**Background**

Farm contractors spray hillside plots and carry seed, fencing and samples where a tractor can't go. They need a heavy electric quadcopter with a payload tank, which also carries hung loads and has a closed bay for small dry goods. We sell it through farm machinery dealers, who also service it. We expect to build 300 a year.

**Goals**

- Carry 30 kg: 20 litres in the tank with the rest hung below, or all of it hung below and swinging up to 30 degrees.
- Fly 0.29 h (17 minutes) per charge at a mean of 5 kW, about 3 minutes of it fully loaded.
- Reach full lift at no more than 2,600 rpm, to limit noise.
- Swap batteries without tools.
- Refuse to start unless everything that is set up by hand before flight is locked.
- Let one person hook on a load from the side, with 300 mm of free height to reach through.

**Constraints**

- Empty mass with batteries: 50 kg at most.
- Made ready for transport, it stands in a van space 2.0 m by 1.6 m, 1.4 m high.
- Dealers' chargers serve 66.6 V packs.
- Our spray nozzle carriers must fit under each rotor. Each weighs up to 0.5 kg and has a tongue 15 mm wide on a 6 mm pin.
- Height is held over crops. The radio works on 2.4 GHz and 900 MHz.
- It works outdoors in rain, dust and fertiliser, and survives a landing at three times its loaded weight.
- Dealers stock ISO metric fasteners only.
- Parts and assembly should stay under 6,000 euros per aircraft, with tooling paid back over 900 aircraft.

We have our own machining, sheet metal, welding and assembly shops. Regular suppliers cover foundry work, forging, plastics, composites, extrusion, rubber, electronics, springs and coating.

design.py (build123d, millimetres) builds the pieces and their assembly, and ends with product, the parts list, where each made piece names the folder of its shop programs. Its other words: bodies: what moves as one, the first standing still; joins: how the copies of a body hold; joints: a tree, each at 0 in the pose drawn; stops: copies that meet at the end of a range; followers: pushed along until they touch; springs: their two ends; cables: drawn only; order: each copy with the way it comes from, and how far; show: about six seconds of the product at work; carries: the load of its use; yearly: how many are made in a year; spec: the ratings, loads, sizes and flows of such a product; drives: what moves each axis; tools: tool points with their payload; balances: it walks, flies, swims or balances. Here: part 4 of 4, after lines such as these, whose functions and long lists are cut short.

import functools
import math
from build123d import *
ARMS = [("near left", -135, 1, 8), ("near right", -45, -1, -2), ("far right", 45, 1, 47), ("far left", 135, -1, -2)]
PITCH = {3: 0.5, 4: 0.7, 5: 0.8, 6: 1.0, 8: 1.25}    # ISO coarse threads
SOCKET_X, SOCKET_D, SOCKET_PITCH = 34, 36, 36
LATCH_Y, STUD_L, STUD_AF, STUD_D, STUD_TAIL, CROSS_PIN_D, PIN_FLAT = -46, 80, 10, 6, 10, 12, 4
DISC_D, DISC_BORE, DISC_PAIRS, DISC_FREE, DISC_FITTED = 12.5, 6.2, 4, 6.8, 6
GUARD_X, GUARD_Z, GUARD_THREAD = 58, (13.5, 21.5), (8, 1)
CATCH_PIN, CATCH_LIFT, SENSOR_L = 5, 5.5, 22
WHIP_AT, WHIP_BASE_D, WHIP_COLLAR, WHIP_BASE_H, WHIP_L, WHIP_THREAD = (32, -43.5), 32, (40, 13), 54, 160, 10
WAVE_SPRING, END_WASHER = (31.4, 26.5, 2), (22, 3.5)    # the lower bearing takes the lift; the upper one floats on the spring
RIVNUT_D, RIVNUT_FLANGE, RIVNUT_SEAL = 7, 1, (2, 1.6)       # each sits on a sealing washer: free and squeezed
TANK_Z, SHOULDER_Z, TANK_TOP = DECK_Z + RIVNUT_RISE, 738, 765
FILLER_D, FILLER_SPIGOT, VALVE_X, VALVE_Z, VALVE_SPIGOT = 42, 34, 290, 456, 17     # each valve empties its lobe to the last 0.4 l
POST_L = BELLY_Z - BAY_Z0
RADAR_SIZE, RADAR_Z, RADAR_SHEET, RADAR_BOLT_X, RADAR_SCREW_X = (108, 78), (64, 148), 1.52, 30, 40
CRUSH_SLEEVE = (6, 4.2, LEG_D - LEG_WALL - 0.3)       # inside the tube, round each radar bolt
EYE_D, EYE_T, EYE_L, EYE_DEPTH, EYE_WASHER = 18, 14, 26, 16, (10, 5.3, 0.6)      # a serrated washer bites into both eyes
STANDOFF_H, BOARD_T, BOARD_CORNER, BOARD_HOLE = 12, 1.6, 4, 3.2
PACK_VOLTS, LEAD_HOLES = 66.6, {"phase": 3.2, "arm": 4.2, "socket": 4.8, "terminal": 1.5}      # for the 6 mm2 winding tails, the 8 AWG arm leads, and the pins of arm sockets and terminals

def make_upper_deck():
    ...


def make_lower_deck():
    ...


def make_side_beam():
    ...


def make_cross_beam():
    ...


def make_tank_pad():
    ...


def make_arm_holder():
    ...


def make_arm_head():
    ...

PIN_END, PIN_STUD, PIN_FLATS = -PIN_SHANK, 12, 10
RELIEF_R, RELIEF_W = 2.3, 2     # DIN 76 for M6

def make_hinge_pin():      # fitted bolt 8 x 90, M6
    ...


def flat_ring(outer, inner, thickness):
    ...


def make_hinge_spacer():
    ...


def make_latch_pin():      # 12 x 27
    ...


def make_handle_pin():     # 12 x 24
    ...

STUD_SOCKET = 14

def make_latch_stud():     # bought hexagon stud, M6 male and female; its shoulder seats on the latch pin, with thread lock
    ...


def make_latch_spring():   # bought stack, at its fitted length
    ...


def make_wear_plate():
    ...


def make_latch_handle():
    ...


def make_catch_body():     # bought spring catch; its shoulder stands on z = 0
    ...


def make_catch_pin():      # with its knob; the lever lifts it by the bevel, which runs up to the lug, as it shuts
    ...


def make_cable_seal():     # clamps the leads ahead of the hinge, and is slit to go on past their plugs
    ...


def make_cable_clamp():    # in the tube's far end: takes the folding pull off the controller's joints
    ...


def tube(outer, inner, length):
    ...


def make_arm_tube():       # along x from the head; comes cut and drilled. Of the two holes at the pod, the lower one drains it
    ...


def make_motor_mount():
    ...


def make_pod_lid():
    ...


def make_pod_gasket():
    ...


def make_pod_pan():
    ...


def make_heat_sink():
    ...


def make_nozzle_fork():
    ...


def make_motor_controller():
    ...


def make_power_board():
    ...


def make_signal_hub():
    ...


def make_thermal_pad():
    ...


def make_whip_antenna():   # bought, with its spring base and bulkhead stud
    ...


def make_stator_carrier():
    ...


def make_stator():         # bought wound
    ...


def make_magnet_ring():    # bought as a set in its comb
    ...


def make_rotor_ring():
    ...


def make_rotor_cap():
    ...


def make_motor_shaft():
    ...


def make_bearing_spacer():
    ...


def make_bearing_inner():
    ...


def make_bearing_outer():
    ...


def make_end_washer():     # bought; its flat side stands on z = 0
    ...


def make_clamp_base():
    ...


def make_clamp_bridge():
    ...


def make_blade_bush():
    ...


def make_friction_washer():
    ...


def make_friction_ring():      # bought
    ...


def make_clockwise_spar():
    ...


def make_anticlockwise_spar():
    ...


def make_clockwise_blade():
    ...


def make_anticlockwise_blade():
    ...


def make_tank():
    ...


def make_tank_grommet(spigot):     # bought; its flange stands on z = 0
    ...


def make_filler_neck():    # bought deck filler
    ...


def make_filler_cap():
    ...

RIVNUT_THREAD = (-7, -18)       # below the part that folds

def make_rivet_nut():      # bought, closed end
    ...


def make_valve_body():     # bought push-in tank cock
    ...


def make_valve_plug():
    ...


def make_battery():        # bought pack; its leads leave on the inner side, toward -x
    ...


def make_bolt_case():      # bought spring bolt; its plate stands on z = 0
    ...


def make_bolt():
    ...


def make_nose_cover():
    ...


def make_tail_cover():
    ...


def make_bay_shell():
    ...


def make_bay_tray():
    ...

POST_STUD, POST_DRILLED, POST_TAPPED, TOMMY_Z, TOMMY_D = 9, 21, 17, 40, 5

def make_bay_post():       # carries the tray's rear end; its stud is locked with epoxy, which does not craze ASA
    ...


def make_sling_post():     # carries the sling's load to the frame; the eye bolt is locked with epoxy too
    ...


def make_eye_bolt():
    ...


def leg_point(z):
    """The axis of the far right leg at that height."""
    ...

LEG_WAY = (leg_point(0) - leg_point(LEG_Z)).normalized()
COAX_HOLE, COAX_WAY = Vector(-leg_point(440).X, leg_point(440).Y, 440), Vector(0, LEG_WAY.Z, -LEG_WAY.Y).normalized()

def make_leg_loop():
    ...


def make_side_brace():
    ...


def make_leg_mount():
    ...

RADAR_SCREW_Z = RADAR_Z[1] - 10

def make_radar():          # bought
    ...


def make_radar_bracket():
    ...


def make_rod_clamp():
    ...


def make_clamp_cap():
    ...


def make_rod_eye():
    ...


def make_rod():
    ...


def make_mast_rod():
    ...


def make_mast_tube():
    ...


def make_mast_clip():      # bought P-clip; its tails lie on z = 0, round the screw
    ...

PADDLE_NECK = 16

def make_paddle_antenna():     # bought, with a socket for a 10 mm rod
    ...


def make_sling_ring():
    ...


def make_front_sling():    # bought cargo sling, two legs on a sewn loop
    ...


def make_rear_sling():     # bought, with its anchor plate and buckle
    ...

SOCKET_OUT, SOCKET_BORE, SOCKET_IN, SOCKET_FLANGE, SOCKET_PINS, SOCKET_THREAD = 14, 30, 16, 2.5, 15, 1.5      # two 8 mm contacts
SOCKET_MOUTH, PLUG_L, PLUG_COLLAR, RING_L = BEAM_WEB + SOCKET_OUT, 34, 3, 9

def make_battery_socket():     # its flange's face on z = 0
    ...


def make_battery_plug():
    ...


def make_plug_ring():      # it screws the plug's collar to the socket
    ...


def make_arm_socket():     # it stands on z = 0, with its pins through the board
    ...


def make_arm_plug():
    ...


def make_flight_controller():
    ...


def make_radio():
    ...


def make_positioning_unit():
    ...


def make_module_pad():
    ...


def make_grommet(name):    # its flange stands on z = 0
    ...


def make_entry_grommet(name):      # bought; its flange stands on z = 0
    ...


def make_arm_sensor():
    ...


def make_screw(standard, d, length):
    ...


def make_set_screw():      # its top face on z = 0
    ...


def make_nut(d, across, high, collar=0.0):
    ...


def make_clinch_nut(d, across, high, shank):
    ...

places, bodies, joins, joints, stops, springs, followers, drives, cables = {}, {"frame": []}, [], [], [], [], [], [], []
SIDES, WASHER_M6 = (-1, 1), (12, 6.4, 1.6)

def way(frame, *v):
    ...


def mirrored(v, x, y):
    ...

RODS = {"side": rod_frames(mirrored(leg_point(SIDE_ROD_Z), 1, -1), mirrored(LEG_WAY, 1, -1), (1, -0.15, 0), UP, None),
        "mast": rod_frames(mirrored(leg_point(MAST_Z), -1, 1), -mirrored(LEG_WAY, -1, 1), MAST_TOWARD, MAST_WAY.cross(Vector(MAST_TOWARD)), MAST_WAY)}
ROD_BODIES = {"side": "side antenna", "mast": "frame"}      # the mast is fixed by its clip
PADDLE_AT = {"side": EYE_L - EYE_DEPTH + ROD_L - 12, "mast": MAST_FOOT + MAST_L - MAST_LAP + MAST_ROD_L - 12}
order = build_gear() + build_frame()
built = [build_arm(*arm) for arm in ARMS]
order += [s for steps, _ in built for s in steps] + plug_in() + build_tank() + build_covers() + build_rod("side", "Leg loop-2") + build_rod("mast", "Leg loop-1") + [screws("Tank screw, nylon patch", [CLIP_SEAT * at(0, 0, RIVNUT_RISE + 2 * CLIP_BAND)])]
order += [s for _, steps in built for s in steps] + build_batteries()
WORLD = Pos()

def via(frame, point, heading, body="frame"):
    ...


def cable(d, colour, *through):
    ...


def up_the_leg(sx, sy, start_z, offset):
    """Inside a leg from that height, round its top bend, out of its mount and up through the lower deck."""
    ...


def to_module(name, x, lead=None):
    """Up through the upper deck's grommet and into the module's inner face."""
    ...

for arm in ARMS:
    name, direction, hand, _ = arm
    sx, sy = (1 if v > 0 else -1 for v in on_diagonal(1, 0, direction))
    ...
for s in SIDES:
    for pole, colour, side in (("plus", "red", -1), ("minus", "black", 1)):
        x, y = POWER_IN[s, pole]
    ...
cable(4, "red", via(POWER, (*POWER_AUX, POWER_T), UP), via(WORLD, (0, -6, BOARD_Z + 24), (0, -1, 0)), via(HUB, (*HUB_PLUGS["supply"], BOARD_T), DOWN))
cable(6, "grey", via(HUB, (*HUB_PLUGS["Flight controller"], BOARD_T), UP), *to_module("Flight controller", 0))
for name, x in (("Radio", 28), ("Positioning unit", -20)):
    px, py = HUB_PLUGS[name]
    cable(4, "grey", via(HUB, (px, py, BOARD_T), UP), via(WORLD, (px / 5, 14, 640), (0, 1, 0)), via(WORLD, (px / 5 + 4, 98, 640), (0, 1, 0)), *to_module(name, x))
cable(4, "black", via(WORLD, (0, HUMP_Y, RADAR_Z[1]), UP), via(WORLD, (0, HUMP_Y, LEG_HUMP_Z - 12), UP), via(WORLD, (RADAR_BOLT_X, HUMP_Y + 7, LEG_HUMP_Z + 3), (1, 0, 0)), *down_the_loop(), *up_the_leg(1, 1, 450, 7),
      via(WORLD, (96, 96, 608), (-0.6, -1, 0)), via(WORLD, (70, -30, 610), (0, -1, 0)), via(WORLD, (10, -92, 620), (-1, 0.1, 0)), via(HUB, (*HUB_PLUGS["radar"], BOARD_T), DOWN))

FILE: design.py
for name, sx, sy in (("side", 1, -1), ("mast", -1, 1)):      # tied behind the rods, then inside the leg
    clamp, first, second = RODS[name]
    behind = 1 if way(second, 0, 1, 0)[1] > 0 else -1
    mouth, outward, rise = mirrored(COAX_HOLE, -sx, sy), mirrored(COAX_WAY, 1, sy), -mirrored(LEG_WAY, sx, sy)
    points = [via(second, (PADDLE_AT[name] + PADDLE_NECK, behind * 9, 0), (-1, 0, 0), ROD_BODIES[name]), via(second, (45, behind * 10, 0), (-1, 0, 0), ROD_BODIES[name])]
    if name == "side":
        points += [via(first, (0, -behind * 13, -6), (1, 0, 0.3)), via(first, (75, -behind * 9, 2), (1, 0, 0.1)), via(WORLD, tuple(mirrored(leg_point(300), sx, sy) + outward * 19), tuple(rise))]
    points += [via(WORLD, tuple(mouth + outward * 34 - rise * 22), tuple(rise - outward * (0.2 if name == "side" else 2))), via(WORLD, tuple(mouth + outward * 14), tuple(-outward))]
    inside = [via(WORLD, (94, -94, 606), (-0.6, 1, 0)), via(WORLD, (68, 10, 612), (0, 1, 0.2)), via(WORLD, (22, 96, 638), (-1, 0.7, 0.2))] if name == "side" else [via(WORLD, (-96, 100, 606), (1, -0.6, 0)), via(WORLD, (-46, 100, 622), (1, 0.3, 0.7))]
    cable(3, "black", *points, *up_the_leg(sx, sy, COAX_HOLE.Z + 24, -7), *inside, *to_module("Radio", 12 if name == "side" else 6, name))


if __name__ == "__main__":
    def copies(piece, shape):
        return [where * shape for where in places[piece]]

    assembly = Compound(children=[
        *copies("Upper deck", make_upper_deck()),  # Upper deck
        *copies("Lower deck", make_lower_deck()),  # Lower deck
        *copies("Side beam", make_side_beam()),  # Side beam
        *copies("Cross beam", make_cross_beam()),  # Cross beam
        *copies("Tank pad", make_tank_pad()),  # Tank pad
        *copies("Module pad", make_module_pad()),  # Module pad
        *copies("Arm holder", make_arm_holder()),  # Arm holder
        *copies("Arm head", make_arm_head()),  # Arm head
        *copies("Hinge pin", make_hinge_pin()),  # Hinge pin
        *copies("Hinge spacer", make_hinge_spacer()),  # Hinge spacer
        *copies("Latch pin", make_latch_pin()),  # Latch pin
        *copies("Handle pin", make_handle_pin()),  # Handle pin
        *copies("Latch handle", make_latch_handle()),  # Latch handle
        *copies("Wear plate", make_wear_plate()),  # Wear plate
        *copies("Cable seal", make_cable_seal()),  # Cable seal
        *copies("Cable clamp", make_cable_clamp()),  # Cable clamp
        *copies("Motor mount", make_motor_mount()),  # Motor mount
        *copies("Pod lid", make_pod_lid()),  # Pod lid
        *copies("Pod pan", make_pod_pan()),  # Pod pan
        *copies("Pod gasket", make_pod_gasket()),  # Pod gasket
        *copies("Heat sink", make_heat_sink()),  # Heat sink
        *copies("Nozzle fork", make_nozzle_fork()),  # Nozzle fork
        *copies("Motor controller", make_motor_controller()),  # Motor controller
        *copies("Power board", make_power_board()),  # Power board
        *copies("Signal hub", make_signal_hub()),  # Signal hub
        *copies("Thermal pad", make_thermal_pad()),  # Thermal pad
        *copies("Stator carrier", make_stator_carrier()),  # Stator carrier
        *copies("Rotor ring", make_rotor_ring()),  # Rotor ring
        *copies("Rotor cap", make_rotor_cap()),  # Rotor cap
        *copies("Motor shaft", make_motor_shaft()),  # Motor shaft
        *copies("Bearing spacer", make_bearing_spacer()),  # Bearing spacer
        *copies("Clamp base", make_clamp_base()),  # Clamp base
        *copies("Clamp bridge", make_clamp_bridge()),  # Clamp bridge
        *copies("Blade bush", make_blade_bush()),  # Blade bush
        *copies("Friction washer", make_friction_washer()),  # Friction washer
        *copies("Clockwise spar", make_clockwise_spar()),  # Clockwise spar
        *copies("Anticlockwise spar", make_anticlockwise_spar()),  # Anticlockwise spar
        *copies("Clockwise blade", make_clockwise_blade()),  # Clockwise blade
        *copies("Anticlockwise blade", make_anticlockwise_blade()),  # Anticlockwise blade
        *copies("Tank", make_tank()),  # Tank
        *copies("Nose cover", make_nose_cover()),  # Nose cover
        *copies("Tail cover", make_tail_cover()),  # Tail cover
        *copies("Bay shell", make_bay_shell()),  # Bay shell
        *copies("Bay tray", make_bay_tray()),  # Bay tray
        *copies("Bay post", make_bay_post()),  # Bay post
        *copies("Sling post", make_sling_post()),  # Sling post
        *copies("Leg loop", make_leg_loop()),  # Leg loop
        *copies("Side brace", make_side_brace()),  # Side brace
        *copies("Leg mount", make_leg_mount()),  # Leg mount
        *copies("Radar bracket", make_radar_bracket()),  # Radar bracket
        *copies("Rod clamp", make_rod_clamp()),  # Rod clamp
        *copies("Clamp cap", make_clamp_cap()),  # Clamp cap
        *copies("Rod eye", make_rod_eye()),  # Rod eye
        *copies("Rod", make_rod()),  # Rod
        *copies("Mast tube", make_mast_tube()),  # Mast tube
        *copies("Mast rod", make_mast_rod()),  # Mast rod
        *copies("Ring screw, thread lock", make_set_screw()),  # Ring screw, thread lock
        *copies("Friction ring", make_friction_ring()),  # Friction ring
        *copies("Sensor nut", make_nut(GUARD_THREAD[0], 13, 4)),  # Sensor nut
        *copies("Swivel washer", flat_ring(*EYE_WASHER)),  # Swivel washer
        *copies("Crush sleeve", tube(*CRUSH_SLEEVE)),  # Crush sleeve
        *copies("Sealing washer", flat_ring(10, RIVNUT_D, RIVNUT_SEAL[0])),  # Sealing washer
        *copies("Filler grommet", make_tank_grommet(FILLER_SPIGOT)),  # Filler grommet
        *copies("Valve grommet", make_tank_grommet(VALVE_SPIGOT)),  # Valve grommet
        *copies("Lock nut", make_nut(4, 7, 3.2, 1.8)),  # Lock nut
        *copies("Swivel nut", make_nut(5, 8, 4.7, 1.5)),  # Swivel nut
        *copies("Antenna nut", make_nut(WHIP_THREAD, 16, 5)),  # Antenna nut
        *copies("Clinch nut M4", make_clinch_nut(4, 7.9, 2, 5.4)),  # Clinch nut M4
        *copies("Clinch nut M6", make_clinch_nut(6, 11, 4, 8.7)),  # Clinch nut M6
        *copies("Standoff", tube(4.2, 3, STANDOFF_H)),  # Standoff
        *copies("Hinge nut", make_nut(6, 10, 5.2, 1.8)),  # Hinge nut
        *copies("Tray washer", flat_ring(18, 6.4, 1.6)),  # Tray washer
        *copies("Washer M6", flat_ring(*WASHER_M6)),  # Washer M6
        *copies("Bearing outer ring", make_bearing_outer()),  # Bearing outer ring
        *copies("Bearing inner ring", make_bearing_inner()),  # Bearing inner ring
        *copies("Wave spring", flat_ring(*WAVE_SPRING)),  # Wave spring
        *copies("End washer", make_end_washer()),  # End washer
        *copies("Small grommet", make_grommet("Small grommet")),  # Small grommet
        *copies("Leg grommet", make_grommet("Leg grommet")),  # Leg grommet
        *copies("Sensor grommet", make_grommet("Sensor grommet")),  # Sensor grommet
        *copies("Front grommet", make_entry_grommet("Front grommet")),  # Front grommet
        *copies("Rear grommet", make_entry_grommet("Rear grommet")),  # Rear grommet
        *copies("Arm tube", make_arm_tube()),  # Arm tube
        *copies("Latch stud", make_latch_stud()),  # Latch stud
        *copies("Latch spring", make_latch_spring()),  # Latch spring
        *copies("Safety catch", make_catch_body()),  # Safety catch
        *copies("Safety catch pin", make_catch_pin()),  # Safety catch pin
        *copies("Arm sensor", make_arm_sensor()),  # Arm sensor
        *copies("Stator", make_stator()),  # Stator
        *copies("Magnet ring", make_magnet_ring()),  # Magnet ring
        *copies("Whip antenna", make_whip_antenna()),  # Whip antenna
        *copies("Paddle antenna", make_paddle_antenna()),  # Paddle antenna
        *copies("Mast clip", make_mast_clip()),  # Mast clip
        *copies("Filler neck", make_filler_neck()),  # Filler neck
        *copies("Filler cap", make_filler_cap()),  # Filler cap
        *copies("Rivet nut", make_rivet_nut()),  # Rivet nut
        *copies("Drain valve", make_valve_body()),  # Drain valve
        *copies("Drain valve plug", make_valve_plug()),  # Drain valve plug
        *copies("Battery", make_battery()),  # Battery
        *copies("Battery latch", make_bolt_case()),  # Battery latch
        *copies("Battery bolt", make_bolt()),  # Battery bolt
        *copies("Battery socket", make_battery_socket()),  # Battery socket
        *copies("Battery plug", make_battery_plug()),  # Battery plug
        *copies("Plug ring", make_plug_ring()),  # Plug ring
        *copies("Arm socket", make_arm_socket()),  # Arm socket
        *copies("Arm plug", make_arm_plug()),  # Arm plug
        *copies("Flight controller", make_flight_controller()),  # Flight controller
        *copies("Radio", make_radio()),  # Radio
        *copies("Positioning unit", make_positioning_unit()),  # Positioning unit
        *copies("Radar", make_radar()),  # Radar
        *copies("Eye bolt", make_eye_bolt()),  # Eye bolt
        *copies("Sling ring", make_sling_ring()),  # Sling ring
        *copies("Front sling", make_front_sling()),  # Front sling
        *copies("Rear sling", make_rear_sling()),  # Rear sling
        *copies("Leg bolt", make_screw("ISO4762", 4, 45)),  # Leg bolt
        *copies("Radar bolt", make_screw("ISO7380", 4, 40)),  # Radar bolt
        *copies("Screw M4x8, nylon patch", make_screw("ISO7380", 4, 8)),  # Screw M4x8, nylon patch
        *copies("Screw M3x6, nylon patch", make_screw("ISO7380", 3, 6)),  # Screw M3x6, nylon patch
        *copies("Screw M3x8, nylon patch", make_screw("ISO7380", 3, 8)),  # Screw M3x8, nylon patch
        *copies("Screw M3x12, nylon patch", make_screw("ISO7380", 3, 12)),  # Screw M3x12, nylon patch
        *copies("Leg mount screw, thread lock", make_screw("ISO4762", 5, 16)),  # Leg mount screw, thread lock
        *copies("Deck screw, thread lock", make_screw("ISO7380", 5, 10)),  # Deck screw, thread lock
        *copies("Key screw, thread lock", make_screw("ISO7380", 4, 12)),  # Key screw, thread lock
        *copies("Tank screw, nylon patch", make_screw("ISO4762", 5, 16)),  # Tank screw, nylon patch
        *copies("Screw M4x12, thread lock", make_screw("ISO4762", 4, 12)),  # Screw M4x12, thread lock
        *copies("Blade bolt, thread lock", make_screw("ISO7380", 8, 30)),  # Blade bolt, thread lock
        *copies("Clamp screw, nylon patch", make_screw("ISO4762", 4, 16)),  # Clamp screw, nylon patch
        *copies("Motor screw, thread lock", make_screw("ISO10642", 5, 16)),  # Motor screw, thread lock
        *copies("Tray screw, nylon patch", make_screw("ISO7380", 6, 16)),  # Tray screw, nylon patch
        *copies("Screw M4x20, nylon patch", make_screw("ISO4762", 4, 20)),  # Screw M4x20, nylon patch
        *copies("Latch screw, nylon patch", make_screw("ISO4762", 6, 25)),  # Latch screw, nylon patch
        *copies("Swivel screw", make_screw("ISO4762", 5, 35)),  # Swivel screw
    ])

ANODISED, PAINTED, PLASTIC, BLADE_GREY = "#202124 anodised", "#26272a paint", "#2a2b2f plastic", "#3a3836 plastic"


def made(folder, material, finish, **more):
    return {"folder": folder, "material": material, "finish": finish, **more}


def bought(name, material, finish, grams, **more):
    return {"bought": name, "material": material, "finish": finish, "grams": grams, **more}


def thread(male, d, start, end, pitch=None):
    return {"male": male, "d": d, "pitch": pitch or PITCH[d], "from": list(start), "to": list(end)}


SLING_KIT = "two-leg webbing cargo sling 22 mm, sewn to a ring in an M6 eye bolt"
CATCH_UNIT = "spring catch M8 x 1 with a bevelled 5 mm pin and pull knob, 6 N, set with thread lock"
BOLT_UNIT = "spring bolt latch 16 x 4 with finger tab, 12 mm throw, 8 N"
PACK_PLUG = "keyed two-pole power plug 250 A, right-angled, with screw ring"
ROTORS = [name + " rotor" for name, *_ in ARMS]
product = {
    "name": "Heavy folding quadcopter drone with payload tank",
    "yearly": 300,
    "pieces": {
        "Upper deck": made("upper_deck", "aluminium 6061-T6", ANODISED),
        "Lower deck": made("lower_deck", "aluminium 6061-T6", ANODISED),
        "Side beam": made("side_beam", "aluminium 6061-T6", ANODISED),
        "Cross beam": made("cross_beam", "aluminium 6061-T6", ANODISED),
        "Tank pad": made("tank_pad", "foam", "black foam"),
        "Module pad": made("module_pad", "foam", "black foam"),
        "Arm holder": made("arm_holder", "aluminium A356", PAINTED),
        "Arm head": made("arm_head", "aluminium A356", PAINTED),
        "Hinge pin": made("hinge_pin", "alloy steel 42CrMo4", "nickel", threads=[thread(True, 6, (0, 0, PIN_END - RELIEF_W), (0, 0, PIN_END - PIN_STUD))]),
        "Hinge spacer": made("hinge_spacer", "rubber NBR", "black rubber"),
        "Latch pin": made("latch_pin", "alloy steel 42CrMo4", "nickel"),
        "Handle pin": made("handle_pin", "alloy steel 42CrMo4", "nickel"),
        "Latch handle": made("latch_handle", "aluminium 7075-T6", ANODISED),
        "Wear plate": made("wear_plate", "stainless spring steel 301", "stainless steel"),
        "Cable seal": made("cable_seal", "rubber EPDM", "black rubber"),
        "Cable clamp": made("cable_clamp", "rubber EPDM", "black rubber"),
        "Motor mount": made("motor_mount", "aluminium A356", PAINTED),
        "Pod lid": made("pod_lid", "PA6-GF30", PLASTIC),
        "Pod pan": made("pod_pan", "PA6-GF30", PLASTIC),
        "Pod gasket": made("pod_gasket", "foam", "black foam"),
        "Heat sink": made("heat_sink", "aluminium 6063-T6", ANODISED),
        "Nozzle fork": made("nozzle_fork", "aluminium 6061-T6", ANODISED),
        "Motor controller": made("motor_controller", "FR4", "green"),
        "Power board": made("power_board", "FR4", "green"),
        "Signal hub": made("signal_hub", "FR4", "green"),
        "Thermal pad": made("thermal_pad", "silicone", "grey rubber"),
        "Stator carrier": made("stator_carrier", "aluminium 6061-T6", ANODISED),
        "Rotor ring": made("rotor_ring", "mild steel S235", PAINTED),
        "Rotor cap": made("rotor_cap", "aluminium 6061-T6", ANODISED),
        "Motor shaft": made("motor_shaft", "stainless steel 303", "stainless steel"),
        "Bearing spacer": made("bearing_spacer", "aluminium 6061-T6", "aluminium"),
        "Clamp base": made("clamp_base", "aluminium 7075-T6", ANODISED),
        "Clamp bridge": made("clamp_bridge", "aluminium 6061-T6", ANODISED),
        "Blade bush": made("blade_bush", "stainless steel 303", "stainless steel"),
        "Friction washer": made("friction_washer", "acetal (POM)", PLASTIC),
        "Clockwise spar": made("clockwise_spar", "PA6-GF30", BLADE_GREY),
        "Anticlockwise spar": made("anticlockwise_spar", "PA6-GF30", BLADE_GREY),
        "Clockwise blade": made("clockwise_blade", "PA6-GF30", BLADE_GREY),
        "Anticlockwise blade": made("anticlockwise_blade", "PA6-GF30", BLADE_GREY),
        "Tank": made("tank", "HDPE", PLASTIC),
        "Nose cover": made("nose_cover", "ASA", PLASTIC),
        "Tail cover": made("tail_cover", "ASA", PLASTIC),
        "Bay shell": made("bay_shell", "ASA", PLASTIC),
        "Bay tray": made("bay_tray", "ASA", PLASTIC),
        "Bay post": made("bay_post", "aluminium 6061-T6", ANODISED, threads=[thread(True, 6, (0, 0, POST_L + RELIEF_W), (0, 0, POST_L + POST_STUD))]),
        "Sling post": made("sling_post", "aluminium 6061-T6", ANODISED),
        "Leg loop": made("leg_loop", "aluminium 6063-T6", PAINTED),
        "Side brace": made("side_brace", "aluminium 6063-T6", PAINTED),
        "Leg mount": made("leg_mount", "aluminium 6061-T6", ANODISED),
        "Radar bracket": made("radar_bracket", "aluminium 5052-H32", PAINTED),
        "Rod clamp": made("rod_clamp", "aluminium 6061-T6", ANODISED),
        "Clamp cap": made("clamp_cap", "aluminium 6061-T6", ANODISED),
        "Rod eye": made("rod_eye", "aluminium 6061-T6", ANODISED),
        "Rod": made("rod", "aluminium 6061-T6", ANODISED),
        "Mast tube": made("mast_tube", "aluminium 6061-T6", ANODISED),
        "Mast rod": made("mast_rod", "aluminium 6061-T6", ANODISED),
        "Ring screw, thread lock": {"bought": "ISO4026 M3x8", "material": "stainless steel 304", "finish": "blackened steel"},
        "Friction ring": bought("lathe-cut rubber ring 20 x 26.5 x 3.5, 50 Shore A", "rubber EPDM", "black rubber", 1),
        "Sensor nut": {"bought": "ISO4035 M8x1"},
        "Swivel washer": bought("serrated lock washer DIN 6798 A 5.3", "stainless spring steel 301", "steel", 0.3),
        "Crush sleeve": bought("spacer tube 6 x 4.2, cut to length", "stainless steel 304", "stainless steel", 3),
        "Sealing washer": bought("rubber sealing washer 7 x 10 x 2", "rubber EPDM", "black rubber", 0.1),
        "Filler grommet": bought("top-hat tank grommet 34 for a 38 mm hole", "rubber EPDM", "black rubber", 3),
        "Valve grommet": bought("top-hat tank grommet 17 for a 21 mm hole", "rubber EPDM", "black rubber", 1.5),
        "Lock nut": {"bought": "ISO10511 M4"},
        "Swivel nut": {"bought": "ISO7040 M5"},
        "Antenna nut": {"bought": "ISO4035 M10x0.75"},
        "Clinch nut M4": {"bought": "CLINCH M4"},
        "Clinch nut M6": {"bought": "CLINCH M6"},
        "Standoff": {"bought": "STANDOFF M3x12"},
        "Hinge nut": {"bought": "ISO7040 M6"},
        "Tray washer": bought("large washer ISO 7093, 6.4 x 18", "stainless steel 304", "blackened steel", 2.8),
        "Washer M6": {"bought": "ISO7089 M6"},
        "Bearing outer ring": {"bought": "BEARING 6002"},
        "Bearing inner ring": {"bought": "BEARING 6002"},
        "Wave spring": bought("wave spring for a 32 mm bearing, free height 3.4, 90 N at 2", "stainless spring steel 301", "steel", 0.8),
        "End washer": bought("countersunk shaft end washer 22 x 3.5 for M5", "stainless steel 303", "stainless steel", 9),
        "Small grommet": bought("rubber grommet for a 6 mm hole", "rubber EPDM", "black rubber", 0.2),
        "Leg grommet": bought("rubber grommet for a 12 mm hole", "rubber EPDM", "black rubber", 0.4),
        "Sensor grommet": bought("slit rubber sleeve grommet for an 8 mm hole", "rubber EPDM", "black rubber", 1),
        "Front grommet": bought("slit cable entry grommet for a 25 mm hole, one lead", "rubber EPDM", "black rubber", 4),
        "Rear grommet": bought("slit cable entry grommet for a 25 mm hole, six leads", "rubber EPDM", "black rubber", 4),
        "Arm tube": bought("carbon fibre tube 45 x 41, cut and drilled", "carbon fibre", PLASTIC, 212),
        "Latch stud": bought("hexagon stud M6 x 80, male and female", "stainless steel 303", "blackened steel", 54, threads=[thread(True, STUD_D, (0, 0, 0), (0, 0, -STUD_TAIL)), thread(False, STUD_D, (0, 0, STUD_L), (0, 0, STUD_L - STUD_SOCKET))]),
        "Latch spring": bought(f"disc spring stack DIN 2093 A 12.5, {DISC_PAIRS} nested pairs, free length {DISC_FREE}, 1200 N at {DISC_FITTED}", "stainless spring steel 301", "steel", 4),
        "Safety catch": bought(CATCH_UNIT, "stainless steel 303", "blackened steel", 5, threads=[thread(True, GUARD_THREAD[0], (0, 0, 0), (0, 0, GUARD_Z[0] - GUARD_Z[1]), GUARD_THREAD[1])]),
        "Safety catch pin": bought(CATCH_UNIT, "stainless steel 303", "blackened steel", 6),
        "Arm sensor": bought("inductive proximity sensor M8 x 1, factor 1, range 3 mm, 12 V, NPN", "stainless steel 303", "blackened steel", 8, threads=[thread(True, GUARD_THREAD[0], (0, 0, 0), (0, 0, SENSOR_L), GUARD_THREAD[1])]),
        "Stator": bought("wound stator 111 x 28 with 36 coils, of a 40-pole sensorless brushless outrunner motor, 60 rpm/V, 66.6 V 3100 W", "electrical steel M270-35A", "copper", 820),
        "Magnet ring": bought("set of 40 arc magnets in a comb, 118 x 112.8 x 28", "neodymium", "nickel", 180),
        "Whip antenna": bought("whip antenna 2.4 GHz with bulkhead base", "ASA", PLASTIC, 55, threads=[thread(True, WHIP_THREAD, (0, 0, 0), (0, 0, 9), 0.75)]),
        "Paddle antenna": bought("paddle antenna 900 MHz", "ASA", PLASTIC, 50),
        "Mast clip": bought("rubber-lined P-clip DIN 3016, 14 x 15", "stainless steel 304", "black rubber", 9),
        "Filler neck": bought("tank filler 28 mm with vented cap", "PP", PLASTIC, 5),
        "Filler cap": bought("tank filler 28 mm with vented cap", "PP", PLASTIC, 10),
        "Rivet nut": bought("closed-end rivet nut M5", "stainless steel 304", "stainless steel", 4, threads=[thread(False, 5, *[(0, 0, z) for z in RIVNUT_THREAD])]),
        "Drain valve": bought("quarter-turn tank drain valve 8 mm", "PP", PLASTIC, 9),
        "Drain valve plug": bought("quarter-turn tank drain valve 8 mm", "PP", PLASTIC, 4),
        "Battery": bought("lithium battery pack 18S 66.6 V 14 Ah with protection, fuse, thermistor and power switch", "PC", "#35373a plastic", 5900),
        "Battery latch": bought(BOLT_UNIT, "stainless steel 304", "blackened steel", 30),
        "Battery bolt": bought(BOLT_UNIT, "stainless steel 304", "blackened steel", 26),
        "Battery socket": bought("keyed two-pole power socket 250 A, anti-spark", "PA6-GF30", PLASTIC, 75, threads=[thread(True, SOCKET_D, (0, 0, SOCKET_MOUTH), (0, 0, SOCKET_MOUTH - RING_L - 1), SOCKET_THREAD)]),
        "Battery plug": bought(PACK_PLUG, "PA6-GF30", PLASTIC, 80),
        "Plug ring": bought(PACK_PLUG, "PA6-GF30", PLASTIC, 8, threads=[thread(False, SOCKET_D, (0, 0, SOCKET_MOUTH - RING_L), (0, 0, SOCKET_MOUTH + PLUG_COLLAR), SOCKET_THREAD)]),
        "Arm socket": bought("keyed two-pole board socket with 7 mm contacts, 75 A lasting, 150 A peak", "PA6-GF30", "#c9a227 plastic", 12),
        "Arm plug": bought("keyed two-pole plug with 7 mm contacts, 75 A lasting, 150 A peak", "PA6-GF30", "#c9a227 plastic", 12),
        "Flight controller": bought("flight controller with IMU, barometer and compass, 12 V 5 W", "aluminium 6061-T6", ANODISED, 120),
        "Radio": bought("radio link unit 12 V 6 W", "aluminium 6061-T6", ANODISED, 110),
        "Positioning unit": bought("satellite positioning unit with patch antenna, 12 V 2 W", "ASA", PLASTIC, 60),
        "Radar": bought("radar altimeter 24 GHz, 12 V 3 W", "ASA", PLASTIC, 380, threads=[thread(False, 4, (i * RADAR_SCREW_X, j * RADAR_SIZE[1] / 2, RADAR_SCREW_Z), (i * RADAR_SCREW_X, j * (RADAR_SIZE[1] / 2 - 9), RADAR_SCREW_Z)) for i in SIDES for j in SIDES]),
        "Eye bolt": bought(SLING_KIT, "stainless steel 304", "stainless steel", 50, threads=[thread(True, 6, (0, 0, 0), (0, 0, -13))]),
        "Sling ring": bought(SLING_KIT, "stainless steel 304", "stainless steel", 26),
        "Front sling": bought(SLING_KIT, "fabric", "#2c2a27 fabric", 90),
        "Rear sling": bought("webbing cargo strap 22 mm with anchor plate and buckle", "fabric", "#2c2a27 fabric", 90),
        "Leg bolt": {"bought": "ISO4762 M4x45", "material": "stainless steel 304", "finish": "blackened steel"},
        "Radar bolt": {"bought": "ISO7380 M4x40", "material": "stainless steel 304", "finish": "blackened steel"},
        "Screw M4x8, nylon patch": {"bought": "ISO7380 M4x8", "material": "stainless steel 304", "finish": "blackened steel"},
        "Screw M3x6, nylon patch": {"bought": "ISO7380 M3x6", "material": "stainless steel 304", "finish": "blackened steel"},
        "Screw M3x8, nylon patch": {"bought": "ISO7380 M3x8", "material": "stainless steel 304", "finish": "blackened steel"},
        "Screw M3x12, nylon patch": {"bought": "ISO7380 M3x12", "material": "stainless steel 304", "finish": "blackened steel"},
        "Leg mount screw, thread lock": {"bought": "ISO4762 M5x16", "material": "stainless steel 304", "finish": "blackened steel"},
        "Deck screw, thread lock": {"bought": "ISO7380 M5x10", "material": "stainless steel 304", "finish": "blackened steel"},
        "Key screw, thread lock": {"bought": "ISO7380 M4x12", "material": "stainless steel 304", "finish": "blackened steel"},
        "Tank screw, nylon patch": {"bought": "ISO4762 M5x16", "material": "stainless steel 304", "finish": "blackened steel"},
        "Screw M4x12, thread lock": {"bought": "ISO4762 M4x12", "material": "stainless steel 304", "finish": "blackened steel"},
        "Blade bolt, thread lock": {"bought": "ISO7380 M8x30", "material": "stainless steel 304", "finish": "blackened steel"},
        "Clamp screw, nylon patch": {"bought": "ISO4762 M4x16", "material": "stainless steel 304", "finish": "blackened steel"},
        "Motor screw, thread lock": {"bought": "ISO10642 M5x16", "material": "stainless steel 304", "finish": "blackened steel"},
        "Tray screw, nylon patch": {"bought": "ISO7380 M6x16", "material": "stainless steel 304", "finish": "blackened steel"},
        "Screw M4x20, nylon patch": {"bought": "ISO4762 M4x20", "material": "stainless steel 304", "finish": "blackened steel"},
        "Latch screw, nylon patch": {"bought": "ISO4762 M6x25", "material": "stainless steel 304", "finish": "blackened steel"},
        "Swivel screw": {"bought": "ISO4762 M5x35", "material": "stainless steel 304", "finish": "blackened steel"},
    },
    "bodies": bodies,
    "joins": joins,
    "joints": joints,
    "stops": stops,
    "springs": springs,
    "followers": followers,
    "drives": drives,
    "cables": cables,
    "order": order,
    "balances": True,
    # 20 litres in the tank and the rest on the sling, or all 30 kg on the sling. At 2,600 rpm each rotor lifts 358 N for 20 N m, nearly twice its share of the 74 kg.
    "tools": [{"on": "Tank-1", "at": [0, 0, TANK_Z], "payload_kg": 30}],
    "carries": [{"on": ["Tank-1"], "newtons": 210}, {"on": ["Eye bolt-1"], "newtons": 300}],
    "show": [{"move": {r: 360 for r in ROTORS}, "seconds": 2}, {"move": {r: 2160 for r in ROTORS}, "seconds": 3, "steady": True}, {"move": {r: 2520 for r in ROTORS}, "seconds": 1.5}],
    "spec": {"grams": 41000, "volts": PACK_VOLTS, "watts": 5000, "run_hours": 0.29, "use": "aircraft, outdoor", "rpm": 2600},
}
